Sign shops, mural studios and schools want full-colour pictures on plaster walls without scaffolding or a painter. They need a wheeled vertical UV wall printer: a machine that rolls along a wall indoors, scans an inkjet head up and down, and cures the ink as it goes. It is sold from a catalogue. The buyer gets no installer, so two people must be able to bring it in, set it up and service it with hand tools.

Walls are rarely flat or plumb, and plaster dust is usual. Floors are hard and level. The operator works beside the running machine and refills ink by hand. Neighbouring stripes of a picture must join without a visible line.

| Need | Target or limit |
|---|---|
| Yearly volume | 300 |
| Printed and cured band above the floor | from 0.45 m or lower to 2.3 m or higher |
| Scanning speed; speed along the wall | 0.8 m/s; 0.1 m/s |
| Travel toward the wall | 150 mm |
| Wall slope followed at full scanning speed | 1 in 50 |
| Error from stripe to stripe | 0.1 mm |
| Ink carried | 0.5 kg |
| Hand load while refilling | 60 N |
| Ceiling under which it works | 3.2 m |
| Doorway to be passed upright | 800 x 2000 mm |
| Mass | 65 kg |
| Mains; mean power over a job | 230 V; 300 W |
| Emergency stop | ISO 13850 |
| Gap between moving and fixed parts | 25 mm for fingers, ISO 13854 |
| Build cost, without costly tooling | 5,000 euros |

The designer's answer:

The picture is built from vertical stripes, so the fast axis is the vertical one. Travel along the wall only steps between stripes, and the third axis only holds the gap. I call them lift, travel and reach.

**A tall mast that still goes through a door**

A printed top edge at 2.3 m needs a mast well above door height. A one-piece mast cannot pass a 2 m doorway upright, so I split it: 1,430 mm below and 1,170 mm above, meeting 1,568 mm over the floor. A dowel and a diamond pin in the profile's cores align the halves, and three steel plates clamp them. The lower guide rail runs 120 mm past the joint, so the rail joint and the mast joint do not coincide.

The mast is 30 x 60 slotted aluminium profile. The head hangs out toward the wall, so the 60 mm depth lies that way. Two posts and a crossbar of the same profile hold the mast up to 1,163 mm. A machined column would be stiffer, but at 300 a year the cost aim favours one sawn profile for posts, crossbar and mast.

**Ink beside the head**

Tanks in the base would make refilling easy, but the head changes height by 2.3 m. That shifts the ink pressure by 1,000 x 9.81 x 2.3 = 23 kPa during each stroke. I put six tanks in a rack on the carriage, where their height over the nozzles stays constant. The price is the ink to lift: 0.5 kg as asked, about 1 kg with full tanks.

A 60 N hand on the last tank acts 161 mm from the arm that holds the rack, and about 210 mm from the mast's face. That is 12.6 N m, or 250 N as a couple over the guide block's 50.5 mm steel body. The size 20 rail is rated at 17.8 kN.

**Lift**

A screw loses here. With 20 mm lead it would turn at 2,400 rpm for 0.8 m/s, while a 20 mm screw 2.5 m long starts to whip near 500 rpm. A 20 mm wide toothed belt has no such limit and costs less. A 200 W servo gives 0.64 N m x 5 on 100 mm a turn, less 5%, which is 190 N. I estimate the carriage, head and ink at 5 kg, so their weight takes 49 N.

Past each end of the printing stroke a sensor trips after 3 mm, and a rubber buffer waits 27 mm further on. To end short of the buffer, the lift stops from 0.8 m/s in 19 mm, which takes 0.8² / (2 x 0.019) = 17 m/s². Going down that is 5 x (17 + 9.8) = 134 N before rotor inertia; the drive's 400 N peak leaves 266 N for rotor and belt. A power-off brake holds the carriage.

**Travel, and stripes that join**

A closed-loop stepper with a 7:1 reducer drives both axles through two belts: 2 x 7 x 24/20 x 0.95 = 16 N m at the stall. The rated 10 N m is 160 N at the 125 mm wheels. With one driven axle carrying half of 61 kg, and friction of 0.5, the wheels would slip at 150 N. So I drive both.

The axles are 19 mm steel with 17 mm journals. If half of the 65 kg limit stands on one wheel, 319 N acts 40 mm outside the bearing: 12.8 N m, or 27 MPa in the journal.

Wheel angle alone would turn tread wear into step error. A 36 mm aluminium roller with a 2,500-line encoder therefore runs on one tread and reads surface distance, 0.011 mm a count with fourfold reading. Printing always steps the same way, which keeps backlash taken up.

**Following the wall**

A belt on the reach axis would hold its place only under power. A screw of 2 mm lead locks itself, and a small stepper gives about 120 N through it. At 20 mm/s against 800 mm/s it follows 1 in 40. Ultrasonic probes sit about 75 mm above and below the nozzles, so one always reads the wall 0.09 s ahead. A ramped skid stands 0.5 mm proud of the nozzles and touches first.

The curing lamp sits on the head's roof, to the left, over the side already printed. Its centre is 78 mm above the nozzles, which costs that much of the band at the bottom.

**How it is made**

Without costly tooling, nearly everything comes from laser, press brake, saw, lathe and mill:
- The chassis is 9.5 mm aluminium plate. Its jig-drilled holes place the axles, drives and mast.
- A 1.9 mm folded steel lid covers the chassis. The cabinet is 1.2 mm steel, folded, welded and powder-coated, so its corners need room for bends and weld access.
- Bearing blocks, saddle and carriage plate are milled from 6061, where bores and faces must agree.
- Only the wheel treads need a mould of their own.

The main bought parts are the motors and reducers, rails, belts, printhead, lamp, probes, power supplies, drivers and panel computer. Both drives use a 60 mm reducer, so one milled mount serves both.

**Wiring and stopping**

Supplies, drivers and the main and interlock boards sit on one plate in the cabinet, behind a hinged door, with a filter fan on the side. Three leads climb to the carriage in a cable chain. Leads to the head hang in loops long enough for the full reach.

The stop button has two contacts. One drops the contactor that feeds the drives. The other drops the stop relay, the brake supply and both drivers' enable inputs, even if the contactor has welded. Only the start button pulls the contactor in again.

**Assembly and service**

Axles, with their belts looped on, and drives are built up on the bench and hung under the chassis. Then come lid, wheels, posts, mast, rails, carriage, head and rack, and last the cabinet. To pass a door, the owner lowers the carriage onto its buffer, opens the belt clamp, frees the cable chain and unplugs the upper sensor. With the upper splice screws and the lower rail's top two screws out, the upper mast lifts off. The dampers and flat cables in the head are reached through a hatch.

**Check against the brief**

- Band: met, 0.38 to 2.59 m. What the carriage's edges take from the stroke must stay within the 70 mm to spare at the bottom.
- Speeds: met by drive sizing, 0.8 and 0.1 m/s. The lift motor turns at 2,400 rpm of the 2,980 that 200 W at 0.64 N m gives, the travel motor at 130.
- Reach: met, 150 mm.
- Wall slope: met by speed, 1 in 40. Rougher walls must be printed more slowly.
- Stripe error: missed as drawn. The roller sees the tread, so it misses slip on the floor. Sway of the 1.58 m of mast above the frame also counts. With axles 310 mm apart, a floor 0.014 mm higher under one of them shifts the picture by 0.1 mm at 2.3 m. No real floor is that flat, so a tilt sensor must be added to correct each stripe, and the joins then tested.
- Ink and hand load: met at the guide, as worked above, and in the arm, where 60 N x 161 mm on the 50 x 4.76 mm beside the rack's screw holes is 51 MPa, against a yield of 240 MPa. The rack's fixing and the lift brake are to be tested.
- Ceiling: met. The tanks rise to 2.87 m at the upper buffer.
- Doorway: met, 676 mm with the head drawn back and 1.70 m high with the upper mast off.
- Set-up by two people with hand tools: to be tested. Over a step each lifts 31 kg, so what comes off first has to be worked out.
- Mass: estimated at 61 kg, to be weighed: 59 kg of pieces, and about 2 kg for leads, the chain's free runs and ink. The longer base, the edges, the tilt sensor, the slide's cover and the lamp's skirt must fit into the 4 kg left.
- Power: to be tested. With everything at rated load the supplies deliver 5.8 x 48 + 6.5 x 24 = 434 W, so 300 W can hold only as a mean.
- Emergency stop: two channels are provided; conformity is to be tested.
- Finger gap: missed. The carriage passes posts and crossbar at 25 mm, but the guide block runs 4.6 mm off the mast, and the steel flag that trips the end sensors passes them at 2.2 mm. On the room side of the belt anchor the light, loose cable chain would pass the posts at 8 mm, so it is screwed to the anchor's wall side, and its bracket sits in the mast's rear slot, above the splice. That makes its gap 41 mm and leaves 16 mm for its sway, which is to be tested. The block and the sensors only work close up, so pressure-sensitive edges above and below the carriage must stop the lift before a finger is squeezed. Their give has to be worked out: it must exceed the 19 mm in which the lift stops, so the printing stroke must end sooner, or they would meet the buffers. The reach slide closes to under 3 mm at both ends, and needs a cover.
- Cost: not costed; parts and labour must be priced before release. Sawn profile, folded sheet, the belt lift and the shared reducer mount serve it.

Other weak spots come from my own trade-offs and stay open. I estimate that the machine tips at about 10 degrees with the carriage up and the door open. It has no ballast, so it must be moved with the carriage down. The axles must stand further apart along the wall, so that a push that way can't topple it with the carriage up. How far has to be worked out; it costs a longer base, longer belts and mass. It doesn't help against a pull toward the room, which must be checked too. Travel has no brake. Two rubber wedges must come in the box, to hold the right front wheel from both sides while the machine is parked or refilled. The wheel bearings are listed as plain 6003; against plaster dust they must become sealed 6003-2RS. The head is capped by hand, and it runs a few millimetres off the wall, where fingers must stay away. It needs the same edges as the carriage, above the lamp and below the lower probe, where they cover neither. Stray UV escapes round the lamp's window, so the lamp needs a skirt, and the operator's exposure must be measured to IEC 62471.

The model that follows doesn't have the axles' wider stance, the edges, the wedges, the tilt sensor, the slide's cover, the lamp's skirt or the sealed wheel bearings yet. Please don't release it for sale until all are in it.

design.py (build123d, millimetres) builds the pieces and their assembly, and ends with product, the parts list, where each made piece names the folder of its shop programs. Its other words: bodies: what moves as one, the first standing still; joins: how the copies of a body hold; joints: a tree, each at 0 in the pose drawn; stops: copies that meet at the end of a range; couples: gears, screws, belts and cables; rolls: how it runs on the floor; springs: their two ends; cables: drawn only; order: each copy with the way it comes from, and how far; show: about six seconds of the product at work; slack: loose by nature, but captive; along: threaded on before the wire is fixed; slings: cloth or cord fast to two bodies; in_place: wound, tied or threaded where it sits; yearly: how many are made in a year; spec: the ratings, loads, sizes and flows of such a product; drives: what moves each axis; tools: tool points with their payload; unit: two parts of one bought reducer or screw. Part 1 of 5:

FILE: design.py
"""Wheeled vertical UV wall printer: the base travels along the wall (x), the carriage climbs the mast (z), the head reaches for the wall (y)."""
import functools
import itertools
import math

from build123d import *


RIGHT, LEFT, WALL, ROOM, UP, DOWN = (1, 0, 0), (-1, 0, 0), (0, 1, 0), (0, -1, 0), (0, 0, 1), (0, 0, -1)
ORIGIN = [(0, 0, 0)]
SIDES = (-1, 1)

# Metric screws, by thread diameter
PITCH = {3: 0.5, 4: 0.7, 5: 0.8, 6: 1, 8: 1.25}
CLEAR = {3: 3.4, 4: 4.5, 5: 5.5, 6: 6.6, 8: 9}
COUNTERBORE, THREAD_DEPTH = {3: 6.5, 5: 9.5}, {3: 8, 4: 9, 5: 12}
CLINCH_HOLE = {3: 4.2, 4: 5.4}
NUT = {3: (5.5, 2.4), 4: (7, 3.2), 5: (8, 4.7)}  # across flats, height
LEAD_IN, SEAT_PRESS, LIGHT_PRESS, SLIP = 0.5, 0.02, 0.01, 0.02
CABLE_BEND = 3.5  # radius, in diameters
EDGE_BREAK = 0.2  # brushed onto the cut edges of pieces that are too large to tumble

# Base: origin on the floor, under the middle of its room face
WIDTH, BASE_DEPTH, SKIRT, DECK, HOUSING_T = 400, 440, 25, 138, 1.9
HALF = WIDTH / 2
CHASSIS_T, CHASSIS_INSET = 9.53, 5
CHASSIS_TOP = DECK - HOUSING_T
CHASSIS_UNDER = CHASSIS_TOP - CHASSIS_T
CABINET_BOLTS = [(side * 170, y) for side in SIDES for y in (60, 130)]
CABLE_WAY = (-90, 100)  # through cabinet floor and deck
CHASSIS_WINDOWS = [(*CABLE_WAY, 56, 56), (97, 125, 90, 165), (135, 338, 70, 126)]  # x, y, width, depth; solid on the left, against the mast's weight

# Wheels and axles
WHEEL_D, WHEEL_W, WHEEL_GAP, WHEEL_X, RIM_D, TREAD_R = 125, 32, 5, 155, 94, 6
AXLE_Z = WHEEL_D / 2
TRUING_STOCK = 0.4  # turned off the treads, true to their bores
DISH = [(42, 0), (38, 4), (25, 4), (21, 8)]  # radius, depth under the wheel's outer face
HUB_W = WHEEL_W - DISH[-1][1]
CAP_D, CAP_T, CAP_CHAMFER = 26, 7, 1.5
AXLE_D, JOURNAL_D, WHEEL_BORE, HUB_KEYWAY, AXLE_THREAD = 19.05, 17, 14, 2.3, 14
AXLE_BEARING = (17, 22.8, 35, 10)  # 6003: bore, inner ring, outside, width
BEARING_Y = 24  # the axle's shoulder, from the face of the base
AXLE_SHOULDER = BASE_DEPTH / 2 - BEARING_Y
WHEEL_SEAT = BASE_DEPTH / 2 + WHEEL_GAP
AXLE_END = WHEEL_SEAT + HUB_W - 1
WHEEL_KEY, PULLEY_KEY = (5, 16, 3), (6, 25, 3.5)  # DIN 6885 A: width, length, depth in the shaft
WHEEL_KEY_AT, PULLEY_KEY_AT = WHEEL_SEAT + 11, -15
BLOCK_W, BLOCK_T, BLOCK_LIP_D = 45, 15.875, 30
EAR_L, EAR_T, EAR_HOLE, EAR_ROOT = 16.5, 8, 9.5, 4.2
ALIGN_PIN, BLOCK_SLOT = (5, 16), (8, 7.5)  # a pin in the chassis squares each block; its slot, length and depth, lets it float along the axle

# HTD 5M belts and 60 mm planetary reducers
BELT_PITCH, BELT_LAND, BELT_BACK, TOOTH_H = 5, 0.57, 1.17, 2
SMALL_TEETH, AXLE_TEETH, PULLEY_HUB, PULLEY_FLANGE = 20, 24, 10, 1.5
TRAVEL_BELT_W, LIFT_BELT_W, BELT_STAGGER = 15, 20, 10
MOTOR_Z = 90.3
TRAVEL_CENTRES = math.hypot(WHEEL_X, MOTOR_Z - AXLE_Z)
TENSIONER_D, TENSIONER_W, TENSIONER_STUD, TENSIONER_OFF = 24, 18, 10, 13
TENSIONER_AT = (TRAVEL_CENTRES / 2, 11)  # along and above the line of centres: here it draws a 430 mm belt tight
TAKE_UP_T, TAKE_UP_W, TAKE_UP_FOOT, TAKE_UP_DROP, TAKE_UP_SLIDE = 3.04, 36, 24, 39, 10  # the tensioner's bracket
TAKE_UP_HOLES = [(side * 10, 16) for side in SIDES]
REDUCER_SQUARE, REDUCER_PILOT, REDUCER_PCD, REDUCER_SHAFT, SHAFT_L, PULLEY_AT = 60, 50, 70, 14, 45, 6
REDUCER_BOLTS = [(a * REDUCER_PCD / math.sqrt(8), b * REDUCER_PCD / math.sqrt(8)) for a in SIDES for b in SIDES]
MOUNT_W, MOUNT_T = 64, 12.7
BLOCK_SCREWS, MOUNT_SCREWS = BLOCK_W / 2 + EAR_HOLE, MOUNT_W / 2 + EAR_HOLE
TRAVEL_GEAR_L, LIFT_GEAR_L, STEPPER_L, SERVO_L, BRAKE_L, ENCODER_L = 66, 66, 76, 50, 30, 20
TRAVEL_FACE_Y, LIFT_FACE_X = 184, 36.5

# Measuring roller, sprung against the front left tread
ROLLER_D, ROLLER_W, ROLLER_Z, ROLLER_SQUEEZE, ROLLER_HUB_D, ROLLER_HUB_L, ROLLER_HUB_AT = 36, 12, 66, 0.1, 14, 26, 6
ROLLER_X = -WHEEL_X + math.sqrt(((WHEEL_D + ROLLER_D) / 2 - ROLLER_SQUEEZE) ** 2 - (ROLLER_Z - AXLE_Z) ** 2)
ROLLER_PLATE_T, ROLLER_POST_H, ROLLER_POST, JACK_BLOCK, ROLLER_SCREW_PITCH = 4, 25, (20, 30), (40, 58), 10
ROLLER_SLIDE_W, ROLLER_LIFT, ROLLER_RANGE = 36, 1, (-2, 3)
JACK_BLOCK_H = ROLLER_POST_H + ROLLER_LIFT
GUIDE_D, GUIDE_L, GUIDE_THREAD, GUIDE_PLAY = 6, 30, 9.5, 0.03  # ISO 7379 shoulder screws
GUIDES = [(side * 12.5, 17) for side in SIDES]
SPRING_WIRE, SPRING_D, SPRING_COILS, SPRING_FREE = 0.6, 8, 5, 18  # both together press with 10 N, and with 8 N on a tread worn by 2 mm
SPRING_L = JACK_BLOCK[0] - ROLLER_POST[1]
JACK_BLOCK_SCREWS = [(sum(JACK_BLOCK) / 2, side * ROLLER_SCREW_PITCH / 2) for side in SIDES]
ROLLER_ENCODER_SCREWS, ROLLER_SHAFT_D, ROLLER_SET_AT, ROLLER_PILOT = [(0, -11), (0, 11)], 6, 5, 12

# 30 x 60 profile with 8 mm slots
CELL, SLOT_W, SLOT_LIP, SLOT_ROOM, SLOT_DEPTH, CORE_D = 30, 8.2, 2.1, 16.5, 9, 6.8
FRAME_Y, POST_L = 225, 1025
FRAME_TOP = DECK + POST_L
POST_X, POST_Y = HALF - CELL, FRAME_Y + CELL / 2
CROSSBAR_L = WIDTH - 4 * CELL
GUSSET_L, GUSSET_W, GUSSET_T, GUSSET_HOLE = 58, 28, 4, 42
ANGLE_L, ANGLE_T = 31.75, 3

# Mast
MAST_SETBACK, FINGER_GAP = 5, 25  # ISO 13854: the carriage passes crossbar and posts a finger's gap away
MAST_X, MAST_Y = 65, FRAME_Y + 2 * CELL + MAST_SETBACK
LOWER_MAST_L, UPPER_MAST_L = 1430, 1170
SPLICE_Z = DECK + LOWER_MAST_L
MAST_TOP = SPLICE_Z + UPPER_MAST_L
MAST_LEFT, MAST_RIGHT, MAST_FRONT, MAST_BACK = MAST_X - CELL / 2, MAST_X + CELL / 2, MAST_Y - CELL, MAST_Y + CELL
FRONT_SLOT, REAR_SLOT = MAST_Y - CELL / 2, MAST_Y + CELL / 2
FOOT_BOLTS = [(side * (POST_X + CELL / 2), POST_Y) for side in SIDES] + [(MAST_X, FRONT_SLOT), (MAST_X, REAR_SLOT)]
FOOT_DOWELS, DOWEL, DOWEL_SOCKET = [(side * (POST_X - CELL / 2), POST_Y) for side in SIDES], (8, 20), (8.1, 12)
CORE_THREAD = 22
DIAMOND_D, DIAMOND_LAND, DIAMOND_W = 7.97, 1.8, 6  # the head of the splice's second pin: it takes up 0.12 each way between the cores
SPLICE_L, SPLICE_W, SPLICE_T, SPLICE_HOLES = 180, 28, 3.42, (-70, -20, 20, 70)
MARK_SCREW_Z = (1000, 1348)
LIFT_RAIL = dict(w=20, h=17.5, waist=14.6, pitch=60, hole=6, head=9.5, sink=8.5)  # size 20 profile rail
LIFT_BLOCK = dict(top=30, gap=4.6, w=44, steel=50.5, length=77.5, along=36, across=32, thread=5, deep=6)
LOWER_RAIL_HOLES, UPPER_RAIL_HOLES, RAIL_BRIDGE = 25, 17, 2  # the lower rail bridges the splice by two screws
RAIL_JOINT_Z, RAIL_PIN_UP = SPLICE_Z + RAIL_BRIDGE * LIFT_RAIL["pitch"], 7
RAIL_SCREW_Z = [RAIL_JOINT_Z + LIFT_RAIL["pitch"] * (k + 0.5) for k in range(-LOWER_RAIL_HOLES, UPPER_RAIL_HOLES)]
BUFFER_D, BUFFER_H, BUFFER_THREAD, BUFFER_OUT = 20, 20, 7, 28  # behind the mast, in line with the belt
BUFFER_ANGLE, BUFFER_BOLTS = (38.1, 50.8, 6.35), (22, 42)
LIFT_STROKE, LIMIT_TRIP, OVERRUN = (-2189, 109), 3, 30  # past the printing stroke a sensor trips, and the lift stops in 19 mm, short of its buffer
LIFT_RANGE = tuple(end + way * OVERRUN for end, way in zip(LIFT_STROKE, SIDES))
LIFT_BELT_Y = MAST_Y + 95
LIMIT_WAYS = [(MAST_RIGHT + 9, MAST_BACK + 6), (MAST_RIGHT + 9, MAST_BACK - 12)]
COUPLING_Z, COUPLING_L = SPLICE_Z - 15, 32  # the upper sensor's lead lies in the rear slot and unplugs at the splice
P_CLIP_D, P_CLIP_W, P_CLIP_T, P_CLIP_OFF = 11, 10, 1.25, 12
DECK_GROMMET, GROMMET_ROOM, CHASSIS_EARTH_AT = (6, 4), 12, (-42, 150)
BELT_SLOT, BELT_GUARD = (26, 46), 8  # a window in the chassis, and in the deck two slits too narrow for a finger
GUSSET_FEET = [(side * (HALF - CELL / 2), FRAME_Y + CELL + GUSSET_HOLE) for side in SIDES]
HANGER_SCREWS = ([(side * WHEEL_X + step * BLOCK_SCREWS, BASE_DEPTH / 2 + end * (AXLE_SHOULDER + BLOCK_T / 2)) for side in SIDES for end in SIDES for step in SIDES]
                 + [(side * MOUNT_SCREWS, TRAVEL_FACE_Y + MOUNT_T / 2) for side in SIDES] + [(LIFT_FACE_X + MOUNT_T / 2, LIFT_BELT_Y + side * MOUNT_SCREWS) for side in SIDES])
BLOCK_PINS = [(side * WHEEL_X, BASE_DEPTH / 2 + end * (AXLE_SHOULDER + BLOCK_T / 2)) for side in SIDES for end in SIDES]
TRAVEL_BELTS = [Location(Plane((0, BASE_DEPTH / 2 + side * BELT_STAGGER, MOTOR_Z), (side * WHEEL_X, 0, AXLE_Z - MOTOR_Z), (0, -side, 0))) for side in SIDES]
TENSIONER_CENTRES = [(at * Pos(TENSIONER_AT)).position for at in TRAVEL_BELTS]
TAKE_UP_SCREWS = [(at.X + x, at.Y + TENSIONER_OFF + y) for at in TENSIONER_CENTRES for x, y in TAKE_UP_HOLES]

# Idler at the top of the mast
TOP_PLATE_T, TOP_PLATE_W, TENSION_GAP, TENSION_PITCH = 9.53, 42, 12, 18
TOP_PLATE_HOLES = [(0, side * CELL / 2) for side in SIDES]
FORK_W, FORK_H, FORK_WALL, FORK_L, FORK_PIN = 41.275, 44.45, 6.35, 32, 34
FORK_TOP = MAST_TOP - TENSION_GAP
IDLER_Z = FORK_TOP - FORK_PIN
IDLER_BEARING = (8, 11.5, 19, 6)  # 698
IDLER_W = LIFT_BELT_W + 2 + 2 * PULLEY_FLANGE
IDLER_SPACER, PIN_D, PIN_HEAD, CLIP_GROOVE = (11, 8.1, 1.5), 8, (12, 3), (6, 0.8)
IDLER_SLEEVE_L, PIN_GRIP = IDLER_W - 2 * IDLER_BEARING[3], FORK_W + 0.5
PIN_L = PIN_GRIP + 3.5

# Cable chain, 15 x 25 inside
CHAIN_W, CHAIN_H, CHAIN_R, CHAIN_LINK, CHAIN_X, CHAIN_LOOP_Z = 35, 20, 36, 25, 137.5, 1368
CHAIN_INSIDE, CHAIN_FIXED_L, CHAIN_END_L, CHAIN_TONGUE = (25, 15), 185, 23, 20
CHAIN_WALL = (CHAIN_H - CHAIN_INSIDE[1]) / 2
CHAIN_BRACKET_T, CHAIN_BRACKET_TOP, CHAIN_BRACKET_H = 2.28, 1735, 32
CHAIN_BRACKET_BOLTS, CHAIN_SCREWS = (-12, -44), (-6, -15)  # under the top of the bracket, and of each end link

# Cabinet: origin on the deck, under the middle of the door's face
SHEET_T = 1.21
SILL, LINTEL, LEDGE, CABINET_H, JAMB_Y, JAMB_W, LEDGE_Y, ROOF_Y = 52, 635, 676, 868, 23, 20, 25, 200
SILL_DEPTH = 32
RECESS_Y, RECESS = 190, (134, 180, 640, 693)
INSIDE = HALF - SHEET_T
FLOOR_LINE = [(SILL_DEPTH, SILL), (0, SILL), (0, 0), (FRAME_Y - SHEET_T, 0)]
BACK_LINE = [(FRAME_Y, 0), (FRAME_Y, RECESS[0]), (RECESS_Y, RECESS[1]), (RECESS_Y, RECESS[2]), (FRAME_Y, RECESS[3]), (FRAME_Y, CABINET_H - SHEET_T)]
CONSOLE_LINE = [(FRAME_Y, CABINET_H), (ROOF_Y, CABINET_H), (LEDGE_Y, LEDGE), (0, LEDGE), (0, LINTEL), (SILL_DEPTH, LINTEL)]
SLOPE = Plane(origin=(0, LEDGE_Y, LEDGE), x_dir=RIGHT, z_dir=(0, LEDGE - CABINET_H, ROOF_Y - LEDGE_Y))
SCREEN_UP, BEZEL, GLASS, COMPUTER = 129, (288, 220, 4), (213, 161, 0.8), (258, 196, 42)
COMPUTER_STUDS = [(a * 137, b * 70) for a in SIDES for b in SIDES]
BUTTON_AT = (171, 27)
HAND_HOLE_AT, HAND_HOLE, POCKET_DEPTH = (184, 800), 34, 20
PLUG_HOLE_AT = (48, 69)
EARTH_AT, DOOR_EARTH_AT = (88, 420), (160, 330)
TOGGLE_Z, TOGGLE_SCREWS, TOGGLE_BLADE = 731, (181, 197), [(-76, -5), (-76, 5), (-92, 9), (-92, -9)]
FAN_AT, FAN_CUTOUT, FAN_PITCH, STOP_AT = (100, 520), 92, 102, (100, 630)  # on the right side
FAN_SCREWS = [(a * FAN_PITCH / 2, b * FAN_PITCH / 2) for a in SIDES for b in SIDES]
INLET_AT, SOCKETS_AT = (-98, 70), [(100, 615), (100, 575), (100, 535)]  # the inlet lies below the electrical plate, the sockets in the recess
DOOR_T, DOOR_GAP, DOOR_R = 20, 1.65, 2.4
DOOR_HEEL, DOOR_SWING, HINGE_AT, HINGE_BUSH, HINGE_BORE = 18, 105, (191.5, 10.5), (8, 4.3, 5), 8.4
STAY_ENDS, STAY_L, STAY_D, STUD_FLANGE = [(-8, 27.5), (112, 11)], 240, 2, 1  # on the cabinet and on the door
DOOR_PAD, DOOR_PAD_AT = (12, 60, 22), (-188, 420)  # 30 thick when free
LATCH_X, LATCH_Z, LATCH_SIZE, LATCH_PIVOT, LATCH_SCREWS = -146, 341, (30, 92, 8), 22, (-34, 38)
SPINDLE_L, CAM_T = JAMB_Y + SHEET_T + 0.1, 3
SPINDLE_END = SPINDLE_L + CAM_T - 0.3

# Electrical plate: x across and y up from the deck
PLATE_W, PLATE_SPAN, PLATE_T, PLATE_LIP, PLATE_SPACER = 340, (125, 605), 1.52, 12, 40
PLATE_Y = RECESS_Y - SHEET_T - PLATE_SPACER - PLATE_T
PLATE_POSTS = [(side * 156, z) for side in SIDES for z in (200, 480)]
SUPPLY_AT, SUPPLY_SIZE = [(-92, 265), (30, 270)], [(115, 215, 30), (124, 225, 41)]
SUPPLY_HOLES = [(a * 25, b * 75) for a in SIDES for b in SIDES]
DRIVER_AT, DRIVER_HOLES = [(-88, 430), (45, 430)], [(-56, 0), (56, 0)]
FILTER_AT, FILTER_HOLES = (124, 235), [(-24, 0), (24, 0)]
CONTACTOR_AT, CONTACTOR_HOLES = (130, 340), [(0, -30), (0, 30)]
STRIP_AT, STRIP_HOLES = (128, 160), [(-20, 0), (20, 0)]
FUSE_AT, FUSE_HOLES = (150, 430), [(0, -18), (0, 18)]
MAIN_BOARD_AT, MAIN_BOARD, INTERLOCK_AT, INTERLOCK_BOARD = (-75, 545), (160, 100), (85, 545), (110, 80)
BOARD_T, BOARD_HOLE, BOARD_POST = 1.6, 3.2, 10
INTERLOCK_PORTS = {"supply": (-34, -33, 0), "enable": (-11, -33, 0), "release": (4, -33, 0), "brake": (19, -33, 0), "coil": (35, -33, 0),  # x, y and turn of each terminal
                   "pole": (48, 0, 90), "fan": (48, 17, 90),
                   "main board": (-32, 33, 180), "computer": (-14, 33, 180), "start": (2, 33, 180), "stop": (20, 33, 180), "carriage": (36, 33, 180)}
PLATE_NUTS = [(x + u, y + v) for (x, y), holes in ((DRIVER_AT[0], DRIVER_HOLES), (DRIVER_AT[1], DRIVER_HOLES), (FILTER_AT, FILTER_HOLES), (CONTACTOR_AT, CONTACTOR_HOLES)) for u, v in holes]
STRIP_NUTS = [(x + u, y + v) for (x, y), holes in ((STRIP_AT, STRIP_HOLES), (FUSE_AT, FUSE_HOLES)) for u, v in holes]


def corners(size, at=(0, 0), inset=5):
    """The four screw holes of a circuit board."""
    return [(at[0] + a * (size[0] / 2 - inset), at[1] + b * (size[1] / 2 - inset)) for a in SIDES for b in SIDES]


BOARD_POSTS = corners(MAIN_BOARD, MAIN_BOARD_AT) + corners(INTERLOCK_BOARD, INTERLOCK_AT)

# Carriage: origin in the middle of the lift block's face; pairs are y, z
CARRIAGE_Z = 2458
CARRIAGE_X = MAST_LEFT - LIFT_BLOCK["top"]
CARRIAGE_FRONT = FRAME_Y + CELL + FINGER_GAP - REAR_SLOT
CARRIAGE_T, CARRIAGE_SINK, CARRIAGE_Y_SPAN, CARRIAGE_Z_SPAN = 12.7, 5.7, (CARRIAGE_FRONT, 66), (-56, 54)
LIFT_BLOCK_SCREWS = [(a * LIFT_BLOCK["across"] / 2, b * LIFT_BLOCK["along"] / 2) for a in SIDES for b in SIDES]
ARM_T = 4.76
ARM_X = -CARRIAGE_T - ARM_T
ARM_OUTLINE = [(CARRIAGE_FRONT, -43), (275, -43), (275, -25), (118, -25), (118, 60), (82, 72), (33, 104), (33, 205), (CARRIAGE_FRONT, 205)]
ARM_WINDOW, ARM_SCREWS, ARM_HOLE = (2, 4, 32, 64), [(-17, -35), (-17, 44), (44, -24), (44, 14)], (-8, 62)
ARM_PIN, ARM_PINS = (4, 24), [(LIFT_BLOCK["w"] / 2 + 2, side * 22) for side in SIDES]  # they locate the arm, and bear on the block's reference side
PLATE_PIN, PIN_PROUD = (4, 10), 4.5
PIN_SLOT_W, PIN_SLOT_L = ARM_PIN[0] + SLIP, 6  # in the arm, the second pin of each pair lies in a slot that points at the first
PLATE_CLIP_Y, ARM_CLIP_AT = 59, (34, 88)
ANCHOR_T, ANCHOR_SPAN, ANCHOR_FOOT, ANCHOR_TAB = 12.7, (24, 54), -6, 68
SMALL_PITCH_R = SMALL_TEETH * BELT_PITCH / (2 * math.pi)
ANCHOR_Y = round(LIFT_BELT_Y - REAR_SLOT - SMALL_PITCH_R - BELT_BACK, 1)  # its wall face, on the back of the belt
ANCHOR_SCREWS = [(ANCHOR_Y - ANCHOR_T / 2, z) for z in (31, 46)]
BELT_X, ANCHOR_CHAIN_X = MAST_X - CARRIAGE_X, CHAIN_X - CARRIAGE_X
CLAMP_SIZE, CLAMP_Z, CLAMP_SCREWS = (40, 56, 6.35), (ANCHOR_FOOT + ANCHOR_SPAN[1]) / 2, [(a * 15, b * 15) for a in SIDES for b in SIDES]
CLAMP_GROOVE, CLAMP_GROOVES = 3.175, [BELT_PITCH * (k + 0.5) for k in range(-5, 5)]
CHAIN_FRONT = REAR_SLOT + ANCHOR_Y - 2 * CHAIN_R  # the room face of the chain's fixed run; its moving end lies on the anchor's wall face, a finger's gap and more from the posts
CHAIN_Y, CHAIN_TOP = CHAIN_FRONT + CHAIN_H / 2 + CHAIN_R, CARRIAGE_Z + ANCHOR_TAB
FLAG_SIZE, FLAG_ARCH, FLAG_SCREWS = (15, ANCHOR_SPAN[1] - ANCHOR_FOOT, 12.7), (6.5, 22), (-21, 21)
LIMIT_SIZE, LIMIT_SCREWS, LIMIT_FACE = (16, 50, 18), (-18, -6), 14
TANKS, TANK_PITCH, TANK_SIZE = 6, 28.5, (28, 54, 130)
RACK_SIZE, RACK_BACK, SIGHT_SLOT = (178, 58, 84), 50, (12, 62)
RACK_AT = (CARRIAGE_FRONT + RACK_SIZE[1] / 2, 121)
RACK_T, RACK_FLANGE, RACK_SCREWS = 1.52, 17, [(side * 20, z) for side in SIDES for z in (25, 68)]
TANK_X = [RACK_SIZE[0] / 2 - 18.5 - k * TANK_PITCH for k in range(TANKS)]
RACK_LEAD_AT, LEVEL_SIZE = (TANK_X[0], 12), (14, 23, 6)
OUTLET, OUTLET_Z = (8, 10), RACK_BACK + 7  # square and length of each tank's outlet
KEEPER_SPAN, KEEPER_STUDS = (32, 76), [(TANK_X[0] - TANK_PITCH / 2, 40), (TANK_X[-1] + TANK_PITCH / 2, 40)]
SLIDE_BOARD, SLIDE_BOARD_AT, SLIDE_BOARD_POST = (88, 84), (72, 6), 6
SLIDE_PORTS = {"supply": (21, -35), "home": (-3, -36), "lower probe": (-22, -36), "levels": (24, 36), "lamp": (4, 35), "motor": (-19, 36), "upper probe": (-35, 12), "laser": (-35, -10)}

# Reach slide, in the carriage's frame
REACH_RANGE = (-50, 100)
REACH_RAIL = dict(w=12, h=8, waist=10, pitch=25, hole=3.5, head=6, sink=4.5)  # size 12 miniature rail
REACH_BLOCK = dict(top=13, gap=3, w=27, steel=32.4, length=45.4, along=20, across=20, thread=3, deep=3.5)
BED_W, BED_T, BED_SPAN, BED_TOP = 34.925, 12.7, (68, 323), -25.3
BED_SCREWS, BED_PINS = (100, 150, 205, 260), [(y, BED_TOP - BED_T / 2) for y in (85, 240)]
SLIDE_X, SCREW_Z, SADDLE_Y, END_PLATE_T, REACH_FACE_Y = 9, 1.2, 190, 7.94, 108
REACH_RAIL_L, REACH_RAIL_Y, REACH_RAIL_HOLES, LEAD_SCREW_L, LEAD = 198, 215.5, 8, 215, 2
REACH_RAIL_SCREWS = [REACH_RAIL_Y + REACH_RAIL["pitch"] * (k - (REACH_RAIL_HOLES - 1) / 2) for k in range(REACH_RAIL_HOLES)]
END_PLATE_PITCH = 16
END_PLATE_SCREWS = [(SLIDE_X + side * END_PLATE_PITCH / 2, y) for y in (REACH_FACE_Y + END_PLATE_T / 2, BED_SPAN[1] - END_PLATE_T / 2) for side in SIDES]
NEMA17_SQUARE, NEMA17_L, NEMA17_PILOT, NEMA17_BOLTS = 42.3, 34, 22, [(a * 15.5, b * 15.5) for a in SIDES for b in SIDES]
SCREW_BEARING = (8, 10.6, 16, 5)  # 688
HOME_ABOVE, HOME_OUT, SUPPORT_LIP_D = 30, 13, 13
SADDLE_L, SADDLE_BELOW, SADDLE_ABOVE, SADDLE_SEAT, SADDLE_BORE = 34, 13.5, 36.5, 27, 10.4
SADDLE_SPAN = (-CARRIAGE_T - SLIDE_X, 15)
SADDLE_BOLTS = [(a * REACH_BLOCK["across"] / 2, b * REACH_BLOCK["along"] / 2) for a in SIDES for b in SIDES]
SADDLE_SIDE_SCREWS, LEAD_NUT_SCREWS, SADDLE_PINS = (-5, 27), (-8, 8), [(side * 12, side * 8) for side in SIDES]

# Head: origin in the middle of the head plate's inner face; pairs are x, z
HEAD_AT = (-58, 376, 30)  # in the carriage's frame
HEAD_T, HEAD_LEFT, HEAD_H, HEAD_L, SHIELD_W, HEAD_TAB = 1.52, -42, 120, 195, 23, 16
HEAD_RIGHT = -CARRIAGE_T - HEAD_AT[0]
HEAD_PLATE_T = 6.35
HEAD_INNER = HEAD_H / 2 - HEAD_T
CHEEK_X, CHEEK_BOTTOM, CHEEK_L = HEAD_RIGHT - HEAD_PLATE_T / 2, -52, 203
HEAD_FLOOR_RIGHT = 37
CHEEK_FRONT_SCREWS, CHEEK_TOP_SCREWS = (-40, 0, 40), (-30, -110, -175)
CHEEK_BOLTS = [(SADDLE_Y - HEAD_AT[1], SCREW_Z + z - HEAD_AT[2]) for z in SADDLE_SIDE_SCREWS]
CHEEK_PINS = [(SADDLE_Y + y - HEAD_AT[1], SCREW_Z + z - HEAD_AT[2]) for y, z in SADDLE_PINS]
HATCH_AT, HATCH, HATCH_LAP = (-85, 3), (110, 70), 11  # y, z in the cheek
HATCH_SCREWS = [(side * (HATCH[0] / 2 + 6), 0) for side in SIDES]
HEAD_PIN, HEAD_PINS, PRINTHEAD_PIVOT = (3, 10), [(CHEEK_X, side * 20) for side in SIDES], (-26, 0)
TRIM_SCREWS, TRIM_L = [(-14, side * 20) for side in SIDES], 25  # y, z: they swing the printhead half a degree each way, square to the scan
ROOF_CLIP_AT, FLOOR_CLIP_AT = (-16, -180), (-26, -174)
HEAD_PLATE_RIGHT, SHIELD_SCREWS = HEAD_RIGHT + 3, [(HEAD_LEFT - 12, side * 40) for side in SIDES]
NOZZLE, NOZZLE_PROUD, PRINTHEAD_SCREWS = (34, 32), 1.5, [(-26, -18), (-26, 18), (26, 0)]
PRINTHEAD_W, NOZZLE_PLAY = 42, 0.4
GUARD, GUARD_PROUD, GUARD_RAMP = (66, 64), NOZZLE_PROUD + 0.5, 1.5  # the skid round the nozzles meets the wall first
STEM_Z = [9 * (k - (TANKS - 1) / 2) for k in range(TANKS)]
HEAD_BOARD, HEAD_BOARD_X, HEAD_BOARD_SCREWS = (79, 116), -2.5, [(-2.5 + a * 28, b * 50) for a in SIDES for b in SIDES]
TUBE_WAY = (-4, -160)  # x, y in the floor
HOOD_W, HOOD_H, HOOD_L, HOOD_FLANGE, HOOD_AT, PROBE_OFF = 43, 30, 105, 15, (-0.5, -21), 17
HOOD_SCREWS = [(side * 30, -50) for side in SIDES]
UPPER_PROBE_AT, PROBE_BRACKET_W, PROBE_BRACKET_SCREWS = (18, -21), 36, [(-13, -16), (13, -16)]
LAMP_SIZE, LAMP_AT, LAMP_SCREWS = (60, 95, 36), (-32, -47), [(12, -30), (12, 20)]  # its window stands 7 behind the skid
LASER_AT, LASER_POST_D, LASER_POST_H, LASER_D, LASER_CLAMP = (32, -151), 10, 38, 12, (19.05, 15.875, 27)
LASER_ABOVE = 16
LASER_FOOT = (22, 3)


# Features that many pieces share; each acts on the part being built


def seat(at, out, along=None):
    """The place at a point whose z looks along out."""
    return Location(Plane(origin=at, z_dir=out, x_dir=along))


def block(xs, ys, zs, mode=Mode.ADD):
    with Locations((min(xs), min(ys), min(zs))):
        Box(*(abs(b - a) for a, b in (xs, ys, zs)), align=Align.MIN, mode=mode)


def rods(points, way, d, length, mode=Mode.ADD):
    with Locations(*[seat(at, way) for at in points]):
        Cylinder(d / 2, length, align=(Align.CENTER, Align.CENTER, Align.MIN), mode=mode)


def bores(points, way, d, depth):
    rods(points, way, d, depth, Mode.SUBTRACT)


def tapped(points, way, d, depth=None):
    """Blind threads, drilled three pitches deeper."""
    depth = depth or THREAD_DEPTH[d]
    bores(points, way, d, depth)
    bores(points, way, d - PITCH[d], depth + 3 * PITCH[d])


def pin_holes(points, way, pin, depth, fit=SLIP):
    """Reamed for a dowel pin: a slip fit, or with a negative fit a press."""
    bores(points, way, pin[0] + fit, depth)


def sinks(points, way, d):
    """90 degree countersinks and lead-ins."""
    with Locations(*[seat(at, way) for at in points]):
        Cone(d / 2, 0, d / 2, align=(Align.CENTER, Align.CENTER, Align.MIN), mode=Mode.SUBTRACT)


def sink_d(d):
    """The head of an ISO 10642 screw."""
    return 2.24 * d


def prism(plane, outline, length, radius=0, mode=Mode.ADD):
    with BuildSketch(plane) as section:
        Polygon(*outline, align=None)
        if radius:
            fillet(section.vertices(), radius)
    extrude(section.sketch, length, dir=plane.z_dir, mode=mode)


def pads(plane, points, w, h, length, radius=0, mode=Mode.ADD, turn=0):
    """Rectangles, rounded rectangles or slots, extruded from a plane."""
    with BuildSketch(plane) as section:
        with Locations(*points):
            if 2 * radius >= min(w, h):
                SlotOverall(max(w, h), min(w, h), rotation=90 * (h > w))
            elif radius:
                RectangleRounded(w, h, radius, rotation=turn)
            else:
                Rectangle(w, h, rotation=turn)
    extrude(section.sketch, length, dir=plane.z_dir, mode=mode)


def windows(plane, points, w, h, depth, radius=0, turn=0):
    pads(plane, points, w, h, depth, radius, Mode.SUBTRACT, turn)


def hexagon(z, flats, length, mode=Mode.ADD):
    with BuildSketch(Plane.XY.offset(z)) as section:
        RegularPolygon(flats / 2, 6, major_radius=False)
    extrude(section.sketch, length, mode=mode)


def turned(outline):
    """An outline of (radius, z), revolved about z."""
    with BuildSketch(Plane.XZ) as section:
        Polygon(*outline, align=None)
    revolve(section.sketch, Axis.Z)


def folded(plane, line, t, length, radius=None):
    """Sheet of thickness t to the left of a line, bent at its corners; the inside radius is t unless given."""
    skin = [Vector(point) for point in line]
    lefts = [Vector(UP).cross(b - a).normalized() for a, b in zip(skin, skin[1:])]
    mitres = [lefts[0], *[(a + b) / (1 + a.dot(b)) for a, b in zip(lefts, lefts[1:])], lefts[-1]]
    other = [point + mitre * t for point, mitre in zip(skin, mitres)]
    with BuildSketch(plane) as section:
        Polygon(*skin, *reversed(other), align=None)
        for k in range(1, len(skin) - 1):
            outer, inner = (skin[k], other[k]) if lefts[k - 1].cross(lefts[k]).Z > 0 else (other[k], skin[k])
            fillet(section.vertices().sort_by_distance(inner)[0], radius or t)
            fillet(section.vertices().sort_by_distance(outer)[0], (radius or t) + t)
    extrude(section.sketch, length, dir=plane.z_dir)


def break_edges(sheet, t, size, roots=()):
    """Chamfers a sheet's cut edges on both skins; round holes stay sharp for the clinch nuts, and so do the roots of welds."""
    if not size:
        return
    normals = {}
    for face in sheet.faces():
        for edge in face.edges():
            normals.setdefault(edge, []).append(face.normal_at(edge @ 0.5))
    cut = [edge for edge, sides in normals.items() if abs(sides[0].dot(sides[-1])) < 0.5 and not edge.is_closed and abs(edge.length - t) > 0.001]
    chamfer([edge for edge in cut if all(edge.distance_to(root) > t / 2 for root in roots)], size)


def on_x(x, points):
    return [(x, y, z) for y, z in points]


def on_y(y, points):
    return [(x, y, z) for x, z in points]


def on_z(z, points):
    return [(x, y, z) for x, y in points]


def about(centre, points):
    return [(centre[0] + u, centre[1] + v) for u, v in points]


def across(y):
    """The x, z plane at y; it looks at the room."""
    return Plane.XZ.offset(-y)


# Base


def make_base_housing(edge=EDGE_BREAK):
    """A folded steel lid over the chassis; its corners are welded."""
    t, bend = HOUSING_T, 2 * HOUSING_T + 1
    with BuildPart() as housing:
        folded(Plane.YZ.offset(bend - HALF), [(BASE_DEPTH, SKIRT), (BASE_DEPTH, DECK), (0, DECK), (0, SKIRT)], t, WIDTH - 2 * bend)
        folded(across(BASE_DEPTH - bend), [(HALF, SKIRT), (HALF, DECK), (-HALF, DECK), (-HALF, SKIRT)], t, BASE_DEPTH - 2 * bend)
        for y in (0, BASE_DEPTH - t):
            block((-HALF, HALF), (y, y + t), (SKIRT, DECK - bend))
        for x in (-HALF, HALF - t):
            block((x, x + t), (t + 0.2, BASE_DEPTH - t - 0.2), (SKIRT, DECK - bend))
        windows(across(BASE_DEPTH), [(side * WHEEL_X, SKIRT) for side in SIDES], 22, 2 * (AXLE_Z - SKIRT) + 22, BASE_DEPTH, 11)
        windows(across(t), [(ROLLER_X, ROLLER_Z)], 36, 32, t, 16)
        bores(on_y(0, about((ROLLER_X, ROLLER_Z), JACK_BLOCK_SCREWS)), WALL, CLINCH_HOLE[4], t)
        bores(on_z(DECK, FOOT_BOLTS + FOOT_DOWELS), DOWN, CLEAR[8], t)
        bores(on_z(DECK, CABINET_BOLTS + GUSSET_FEET), DOWN, CLEAR[6], t)
        bores(on_z(DECK, [CABLE_WAY]), DOWN, 52, t)
        bores(on_z(DECK, LIMIT_WAYS), DOWN, DECK_GROMMET[0], t)
        windows(Plane.XY.offset(CHASSIS_TOP), [(MAST_X, LIFT_BELT_Y + side * (SMALL_PITCH_R - BELT_LAND)) for side in SIDES], BELT_SLOT[0], BELT_GUARD, t, 2)
        break_edges(housing, t, edge, [(side * (HALF - t), y, AXLE_Z) for side in SIDES for y in (t, BASE_DEPTH - t)])
    return housing.part


def make_chassis():
    """The datum for axles, reducers and mast"""
    with BuildPart() as chassis:
        pads(Plane.XY, [(0, BASE_DEPTH / 2)], WIDTH - 2 * CHASSIS_INSET, BASE_DEPTH - 2 * CHASSIS_INSET, CHASSIS_T, 5)
        for x, y, w, d in CHASSIS_WINDOWS:
            windows(Plane.XY, [(x, y)], w, d, CHASSIS_T, 12)
        windows(Plane.XY, [(MAST_X, LIFT_BELT_Y)], *BELT_SLOT, CHASSIS_T, 5)
        bores(on_z(0, FOOT_BOLTS), UP, CLEAR[8], CHASSIS_T)
        bores(on_z(0, LIMIT_WAYS), UP, GROMMET_ROOM, CHASSIS_T)
        bores(on_z(0, [CHASSIS_EARTH_AT]), UP, 4, CHASSIS_T)
        pin_holes(on_z(0, FOOT_DOWELS), UP, DOWEL, CHASSIS_T, -SEAT_PRESS)
        pin_holes(on_z(0, BLOCK_PINS), UP, ALIGN_PIN, CHASSIS_T, -SEAT_PRESS)
        bores(on_z(0, CABINET_BOLTS + GUSSET_FEET), UP, 6, CHASSIS_T)
        bores(on_z(0, HANGER_SCREWS + TAKE_UP_SCREWS), UP, 5, CHASSIS_T)
    return chassis.part


def hanger(width, below, above, t):
    """A plate that hangs under the chassis by two ears, screwed from below"""
    half, ear = width / 2, above - EAR_T
    outline = [(half, -below), (half, ear), (half + EAR_L, ear), (half + EAR_L, above)]
    with BuildPart() as plate:
        with BuildSketch() as section:
            Polygon(*outline, *[(-x, y) for x, y in reversed(outline)], align=None)
            fillet(section.vertices().filter_by(lambda corner: abs(corner.X) < half + 1), EAR_ROOT)
        extrude(amount=-t)
        bores([(side * (half + EAR_HOLE), above, -t / 2) for side in SIDES], ROOM, CLEAR[5], EAR_T)
    return plate.part


def make_bearing_block():
    """Pinned to the chassis, so that the axles are parallel; its lip takes the axle's thrust"""
    _, _, outside, width = AXLE_BEARING
    with BuildPart() as housing:
        add(hanger(BLOCK_W, BLOCK_W / 2, CHASSIS_UNDER - AXLE_Z, BLOCK_T))
        bores(ORIGIN, DOWN, outside - SEAT_PRESS, width)
        chamfer(housing.faces().sort_by(Axis.Z)[-1].inner_wires()[0].edges(), LEAD_IN)
        bores(ORIGIN, DOWN, BLOCK_LIP_D, BLOCK_T)
        slot = ALIGN_PIN[0] + SLIP
        windows(across(CHASSIS_UNDER - AXLE_Z), [(0, -BLOCK_T / 2)], slot, *BLOCK_SLOT, slot / 2)
    return housing.part


def make_reducer_mount():
    """Takes the 50 mm pilot and 70 mm bolt circle of a 60 mm planetary reducer"""
    with BuildPart() as mount:
        add(hanger(MOUNT_W, MOUNT_W / 2, CHASSIS_UNDER - MOTOR_Z, MOUNT_T))
        bores(ORIGIN, DOWN, REDUCER_PILOT, MOUNT_T)
        chamfer(mount.faces().sort_by(Axis.Z)[-1].inner_wires()[0].edges(), LEAD_IN)
        bores(on_z(0, REDUCER_BOLTS), DOWN, CLEAR[5], MOUNT_T)
    return mount.part


def make_tensioner_bracket():
    """Hangs under the chassis; the tension roller is clamped in its slot"""
    t = TAKE_UP_T
    with BuildPart() as bracket:
        folded(Plane.YZ.offset(-TAKE_UP_W / 2), [(TAKE_UP_FOOT, 0), (0, 0), (0, -TAKE_UP_DROP - TAKE_UP_SLIDE - 5)], t, TAKE_UP_W)
        windows(across(t), [(0, -TAKE_UP_DROP)], CLEAR[6], CLEAR[6] + TAKE_UP_SLIDE, t, CLEAR[6] / 2)
        bores(on_z(0, TAKE_UP_HOLES), DOWN, CLEAR[5], t)
    return bracket.part


def axle_end_outline():
    """Radius and z from one end of the axle to its plain middle: wheel seat g6, journal k5."""
    wheel, journal, bar = WHEEL_BORE / 2 - 0.015, JOURNAL_D / 2 + 0.005, AXLE_D / 2
    return [(wheel - LEAD_IN, AXLE_END), (wheel, AXLE_END - LEAD_IN), (wheel, WHEEL_SEAT), (journal - 0.3, WHEEL_SEAT), (journal, WHEEL_SEAT - 0.3), (journal, AXLE_SHOULDER), (bar, AXLE_SHOULDER)]


def axle_keyways():
    """Middle, width, length and floor of each keyway."""
    return [(z, width, length, d / 2 - depth) for z, d, (width, length, depth) in ((-WHEEL_KEY_AT, WHEEL_BORE, WHEEL_KEY), (PULLEY_KEY_AT, AXLE_D, PULLEY_KEY), (WHEEL_KEY_AT, WHEEL_BORE, WHEEL_KEY))]


def make_axle():
    end = axle_end_outline()
    with BuildPart() as axle:
        turned([(0, AXLE_END), *end, *[(r, -z) for r, z in reversed(end)], (0, -AXLE_END)])
        for z, width, length, floor in axle_keyways():
            windows(Plane.YZ.offset(floor), [(0, z)], width, length, AXLE_D, width / 2)
        tapped([(0, 0, AXLE_END)], DOWN, 5, AXLE_THREAD)
        tapped([(0, 0, -AXLE_END)], UP, 5, AXLE_THREAD)
    return axle.part


def make_wheel_centre():
    bore, rim = WHEEL_BORE / 2, RIM_D / 2
    with BuildPart() as centre:
        turned([(bore + LEAD_IN, 0), (rim, 0), (rim, WHEEL_W), *[(r, WHEEL_W - depth) for r, depth in DISH], (bore, HUB_W), (bore, LEAD_IN)])
        block((0, bore + HUB_KEYWAY), (-WHEEL_KEY[0] / 2, WHEEL_KEY[0] / 2), (0, HUB_W), Mode.SUBTRACT)
    return centre.part


def make_tread():
    with BuildPart() as tread:
        rods(ORIGIN, UP, WHEEL_D, WHEEL_W)
        fillet(tread.edges().filter_by(GeomType.CIRCLE), TREAD_R)
        bores(ORIGIN, UP, RIM_D, WHEEL_W)
    return tread.part


def make_hub_cap():
    with BuildPart() as cap:
        rods(ORIGIN, UP, CAP_D, CAP_T)
        chamfer(cap.edges().sort_by(Axis.Z)[-1], CAP_CHAMFER)
        bores(ORIGIN, UP, CLEAR[5], CAP_T)
        sinks([(0, 0, CAP_T)], DOWN, sink_d(5))
    return cap.part


def make_roller_slide():
    """Carries the roller's encoder, on two shoulder screws that slide in the jack block."""
    span = (-ROLLER_SLIDE_W / 2, ROLLER_SLIDE_W / 2)
    with BuildPart() as slide:
        block((-16, ROLLER_POST[1]), span, (0, ROLLER_PLATE_T))
        block(ROLLER_POST, span, (0, ROLLER_POST_H))
        bores(ORIGIN, UP, ROLLER_PILOT, ROLLER_PLATE_T)
        bores(on_z(0, ROLLER_ENCODER_SCREWS), UP, CLEAR[3], ROLLER_PLATE_T)
        bores(on_x(ROLLER_POST[1], GUIDES), LEFT, 5, ROLLER_POST[1] - ROLLER_POST[0])
    return slide.part


def make_jack_block():
    """Guides the roller's slide and seats its two springs."""
    length = JACK_BLOCK[1] - JACK_BLOCK[0]
    with BuildPart() as jack:
        pads(Plane.XY, [(0, 0)], length, ROLLER_SLIDE_W + 2, JACK_BLOCK_H, 2)
        bores([(0, y, 0) for _, y in JACK_BLOCK_SCREWS], UP, CLEAR[4], JACK_BLOCK_H)
        bores([(length / 2, y, z + ROLLER_LIFT) for y, z in GUIDES], LEFT, GUIDE_D + GUIDE_PLAY, length)
    return jack.part


def make_roller_spring():
    return make_ring(SPRING_D, SPRING_D - 2 * SPRING_WIRE, SPRING_L)


def make_roller_hub():
    with BuildPart() as hub:
        rods(ORIGIN, UP, ROLLER_HUB_D - 0.05, ROLLER_HUB_L)
        chamfer(hub.edges().sort_by(Axis.Z)[-1], LEAD_IN)
        bores(ORIGIN, UP, ROLLER_SHAFT_D, ROLLER_HUB_L)
        bores([(0, 0, ROLLER_SET_AT)], WALL, 4, ROLLER_HUB_D)
    return hub.part


def make_roller_tyre():
    with BuildPart() as tyre:
        rods(ORIGIN, UP, ROLLER_D, ROLLER_W)
        bores(ORIGIN, UP, ROLLER_HUB_D, ROLLER_W)
    return tyre.part


# Frame and mast


@functools.cache
def profile_section():
    """30 x 60 with six 8 mm slots, its long side along x."""
    slot = [(SLOT_W / 2, 0), (SLOT_W / 2, -SLOT_LIP), (SLOT_ROOM / 2, -SLOT_LIP), (SLOT_ROOM / 2, -5), (SLOT_ROOM / 2 - 4, -SLOT_DEPTH)]
    void = [(9, 5), (4.75, 9.25), (4.75, 13), (-4.75, 13), (-4.75, 9.25), (-9, 5)]
    mouths = [Location((side * CELL / 2, way * CELL / 2), 90 - 90 * way) for side in SIDES for way in SIDES] + [Location((side * CELL, 0), -90 * side) for side in SIDES]
    with BuildSketch() as section:
        RectangleRounded(2 * CELL, CELL, 2)
        with Locations(*mouths):
            Polygon(*[(-x, y) for x, y in slot], *reversed(slot), align=None, mode=Mode.SUBTRACT)
        Polygon(*void, *[(-x, -y) for x, y in void], align=None, mode=Mode.SUBTRACT)
        with GridLocations(CELL, 0, 2, 1):
            Circle(CORE_D / 2, mode=Mode.SUBTRACT)
        with GridLocations(2 * CELL - 6.8, CELL - 6.8, 2, 2):
            Circle(1.65, mode=Mode.SUBTRACT)
    return section.sketch


def make_post():
    """One core is tapped for the foot screw, the other takes the dowel."""
    with BuildPart() as post:
        extrude(profile_section(), POST_L)
        bores([(CELL / 2, 0, 0)], UP, 8, CORE_THREAD)
        bores([(-CELL / 2, 0, 0)], UP, *DOWEL_SOCKET)
        chamfer(post.faces().sort_by(Axis.Z)[-1].edges(), EDGE_BREAK)
    return post.part


def make_crossbar():
    with BuildPart() as crossbar:
        extrude(profile_section(), CROSSBAR_L)
    return crossbar.part


def make_lower_mast():
    """A dowel and a diamond pin, pressed into its cores, locate the upper half."""
    with BuildPart() as mast:
        extrude(profile_section(), LOWER_MAST_L)
        bores([(side * CELL / 2, 0, 0) for side in SIDES], UP, 8, CORE_THREAD)
        pin_holes([(side * CELL / 2, 0, LOWER_MAST_L) for side in SIDES], DOWN, DOWEL, DOWEL[1] / 2, -SEAT_PRESS)
    return mast.part


def make_upper_mast():
    with BuildPart() as mast:
        extrude(profile_section(), UPPER_MAST_L)
        bores([(side * CELL / 2, 0, UPPER_MAST_L) for side in SIDES], DOWN, 8, CORE_THREAD)
        pin_holes([(side * CELL / 2, 0, 0) for side in SIDES], UP, DOWEL, DOWEL_SOCKET[1])
    return mast.part


def make_mast_angle():
    with BuildPart() as angle:
        prism(Plane.XY.offset(-GUSSET_W / 2), [(0, 0), (ANGLE_L, 0), (ANGLE_L, ANGLE_T), (ANGLE_T, ANGLE_T), (ANGLE_T, ANGLE_L), (0, ANGLE_L)], GUSSET_W)
        bores([(CELL / 2 + MAST_SETBACK, 0, 0)], WALL, CLEAR[6], ANGLE_T)
        bores([(0, CELL / 2, 0)], RIGHT, CLEAR[6], ANGLE_T)
    return angle.part


def make_splice_plate():
    with BuildPart() as plate:
        pads(Plane.XY, [(0, 0)], SPLICE_L, SPLICE_W, SPLICE_T, 2)
        bores([(x, 0, 0) for x in SPLICE_HOLES], UP, CLEAR[6], SPLICE_T)
    return plate.part


def make_buffer_bracket():
    """A length of angle on the mast's back; its buffer meets the steel flag and the belt anchor"""
    out, along, t = BUFFER_ANGLE
    with BuildPart() as bracket:
        prism(Plane.XY.offset(-GUSSET_W / 2), [(0, 0), (out, 0), (out, t), (t, t), (t, along), (0, along)], GUSSET_W)
        bores([(BUFFER_OUT, 0, 0)], WALL, CLEAR[6], t)
        bores([(0, y, 0) for y in BUFFER_BOLTS], RIGHT, CLEAR[6], t)
    return bracket.part


def make_top_plate():
    """Caps the mast and reaches out over the idler"""
    belt = LIFT_BELT_Y - MAST_Y
    with BuildPart() as plate:
        prism(Plane.XY, [(-CELL / 2, -CELL), (CELL / 2, -CELL), (TOP_PLATE_W / 2, belt + 20), (-TOP_PLATE_W / 2, belt + 20)], TOP_PLATE_T, 3)
        bores(on_z(0, TOP_PLATE_HOLES), UP, CLEAR[8], TOP_PLATE_T)
        bores([(0, belt + side * TENSION_PITCH / 2, 0) for side in SIDES], UP, CLEAR[5], TOP_PLATE_T)
    return plate.part

def make_idler_fork():
    """A length of channel, hung on two screws that tension the belt. It is out of reach, and has no guard"""
    with BuildPart() as fork:
        pads(Plane.XY, [(0, FORK_H / 2)], FORK_W, FORK_H, FORK_L)
        block((FORK_WALL - FORK_W / 2, FORK_W / 2 - FORK_WALL), (FORK_WALL, FORK_H), (0, FORK_L), Mode.SUBTRACT)
        bores([(-FORK_W / 2, FORK_PIN, FORK_L / 2)], RIGHT, PIN_D - SEAT_PRESS, FORK_W)
        bores([(0, 0, (FORK_L + side * TENSION_PITCH) / 2) for side in SIDES], WALL, 5, FORK_WALL)
    return fork.part


def make_idler_pin():
    groove, width = CLIP_GROOVE
    with BuildPart() as pin:
        rods(ORIGIN, DOWN, *PIN_HEAD)
        turned([(0, 0), (PIN_D / 2, 0), (PIN_D / 2, PIN_GRIP), (groove / 2, PIN_GRIP), (groove / 2, PIN_GRIP + width), (PIN_D / 2, PIN_GRIP + width), (PIN_D / 2, PIN_L - LEAD_IN), (PIN_D / 2 - LEAD_IN, PIN_L), (0, PIN_L)])
    return pin.part


def make_idler_spacer():
    outside, bore, length = IDLER_SPACER
    with BuildPart() as spacer:
        rods(ORIGIN, UP, outside, length)
        bores(ORIGIN, UP, bore, length)
    return spacer.part


def make_idler_sleeve():
    """Keeps the two inner rings apart"""
    outside, bore, _ = IDLER_SPACER
    with BuildPart() as sleeve:
        rods(ORIGIN, UP, outside, IDLER_SLEEVE_L)
        bores(ORIGIN, UP, bore, IDLER_SLEEVE_L)
    return sleeve.part


def make_chain_bracket():
    """Origin on the mast's right face, at the top of the bracket's room face."""
    t, reach, slot = CHAIN_BRACKET_T, CHAIN_X + CHAIN_W / 2 - MAST_RIGHT, REAR_SLOT - CHAIN_FRONT + CHAIN_BRACKET_T
    with BuildPart() as bracket:
        folded(Plane.XY.offset(-56), [(0, 26), (0, 0), (reach, 0)], t, 56)
        block((0, reach), (0, 5), (-56, -CHAIN_BRACKET_H), Mode.SUBTRACT)
        bores([(0, slot, z) for z in CHAIN_BRACKET_BOLTS], RIGHT, CLEAR[6], t)
        bores([(CHAIN_X - MAST_RIGHT, 0, z) for z in CHAIN_SCREWS], WALL, CLEAR[3], t)
    return bracket.part


# Cabinet


def cabinet_side(side):
    """A flat wall with its door jamb, hand hole and toggle latch holes; x = 0 is its outer face."""
    t = SHEET_T
    wall = Plane.YZ.offset(-t * (side > 0))
    jamb = [(0, JAMB_Y + 6), (0, JAMB_Y), (-side * JAMB_W, JAMB_Y)]
    with BuildPart() as panel:
        prism(wall, [(JAMB_Y + 4, SILL), *FLOOR_LINE[1:-1], *BACK_LINE[:-1], *CONSOLE_LINE[:-1], (JAMB_Y + 4, LINTEL)], t, 2 * t)
        folded(Plane.XY.offset(SILL + 4), jamb[::-side], t, LINTEL - SILL - 8)
        windows(wall, [HAND_HOLE_AT], HAND_HOLE, HAND_HOLE, t, 2, turn=45)
        bores([(-t, y, TOGGLE_Z) for y in TOGGLE_SCREWS], RIGHT, CLINCH_HOLE[4], 2 * t)
    return panel.part


def make_left_side(edge=EDGE_BREAK):
    with BuildPart() as panel:
        add(cabinet_side(-1))
        bores(on_x(0, [PLUG_HOLE_AT]), RIGHT, 16, SHEET_T)
        bores(on_x(0, [EARTH_AT]), RIGHT, CLEAR[4], SHEET_T)
        break_edges(panel, SHEET_T, edge)
    return panel.part


def make_right_side(edge=EDGE_BREAK):
    """Takes the filter fan and the stop button"""
    with BuildPart() as panel:
        add(cabinet_side(1))
        windows(Plane.YZ, [FAN_AT], FAN_CUTOUT, FAN_CUTOUT, -SHEET_T, 6)
        bores(on_x(0, about(FAN_AT, FAN_SCREWS)), LEFT, CLINCH_HOLE[4], SHEET_T)
        bores(on_x(0, [STOP_AT]), LEFT, 22.3, SHEET_T)
        break_edges(panel, SHEET_T, edge)
    return panel.part


def make_cabinet_floor():
    """The floor and the band under the door."""
    with BuildPart() as floor:
        folded(Plane.YZ.offset(-INSIDE), FLOOR_LINE, SHEET_T, 2 * INSIDE)
        bores(on_z(0, CABINET_BOLTS), UP, CLEAR[6], SHEET_T)
        bores(on_z(0, [CABLE_WAY]), UP, 40, SHEET_T)
        bores(on_z(SILL, [HINGE_AT]), DOWN, CLINCH_HOLE[4], SHEET_T)
    return floor.part


def make_cabinet_back(edge=EDGE_BREAK):
    """Recessed for the plugs; the fan's air leaves through its slots."""
    recess = across(RECESS_Y)
    with BuildPart() as back:
        folded(Plane.YZ.offset(-INSIDE), BACK_LINE, SHEET_T, 2 * INSIDE)
        windows(across(FRAME_Y), [INLET_AT], 47.5, 27.5, SHEET_T, 2)  # IEC 60320 C14 with switch and fuse
        bores(on_y(FRAME_Y, about(INLET_AT, [(0, -20), (0, 20)])), ROOM, CLINCH_HOLE[3], SHEET_T)
        bores(on_y(RECESS_Y, SOCKETS_AT), ROOM, 16.2, SHEET_T)  # GX16
        bores(on_y(RECESS_Y, PLATE_POSTS), ROOM, CLEAR[4], SHEET_T)
        windows(recess, [(12 * k, 240) for k in range(-5, 9)], 5, 70, SHEET_T, 2.5)
        break_edges(back, SHEET_T, edge)
    return back.part


def make_console():
    """Roof, slope, ledge and the band over the door."""
    with BuildPart() as console:
        folded(Plane.YZ.offset(-INSIDE), CONSOLE_LINE, SHEET_T, 2 * INSIDE)
        with BuildSketch(SLOPE):
            with Locations((0, SCREEN_UP)):
                RectangleRounded(COMPUTER[0] + 1, COMPUTER[1] + 1, 2)
                with Locations(*COMPUTER_STUDS):
                    Circle(CLEAR[4] / 2)
            with Locations(BUTTON_AT):
                Circle(22.2 / 2)
        extrude(amount=-SHEET_T, mode=Mode.SUBTRACT)
        bores(on_z(LINTEL, [HINGE_AT]), UP, CLINCH_HOLE[4], SHEET_T)
    return console.part
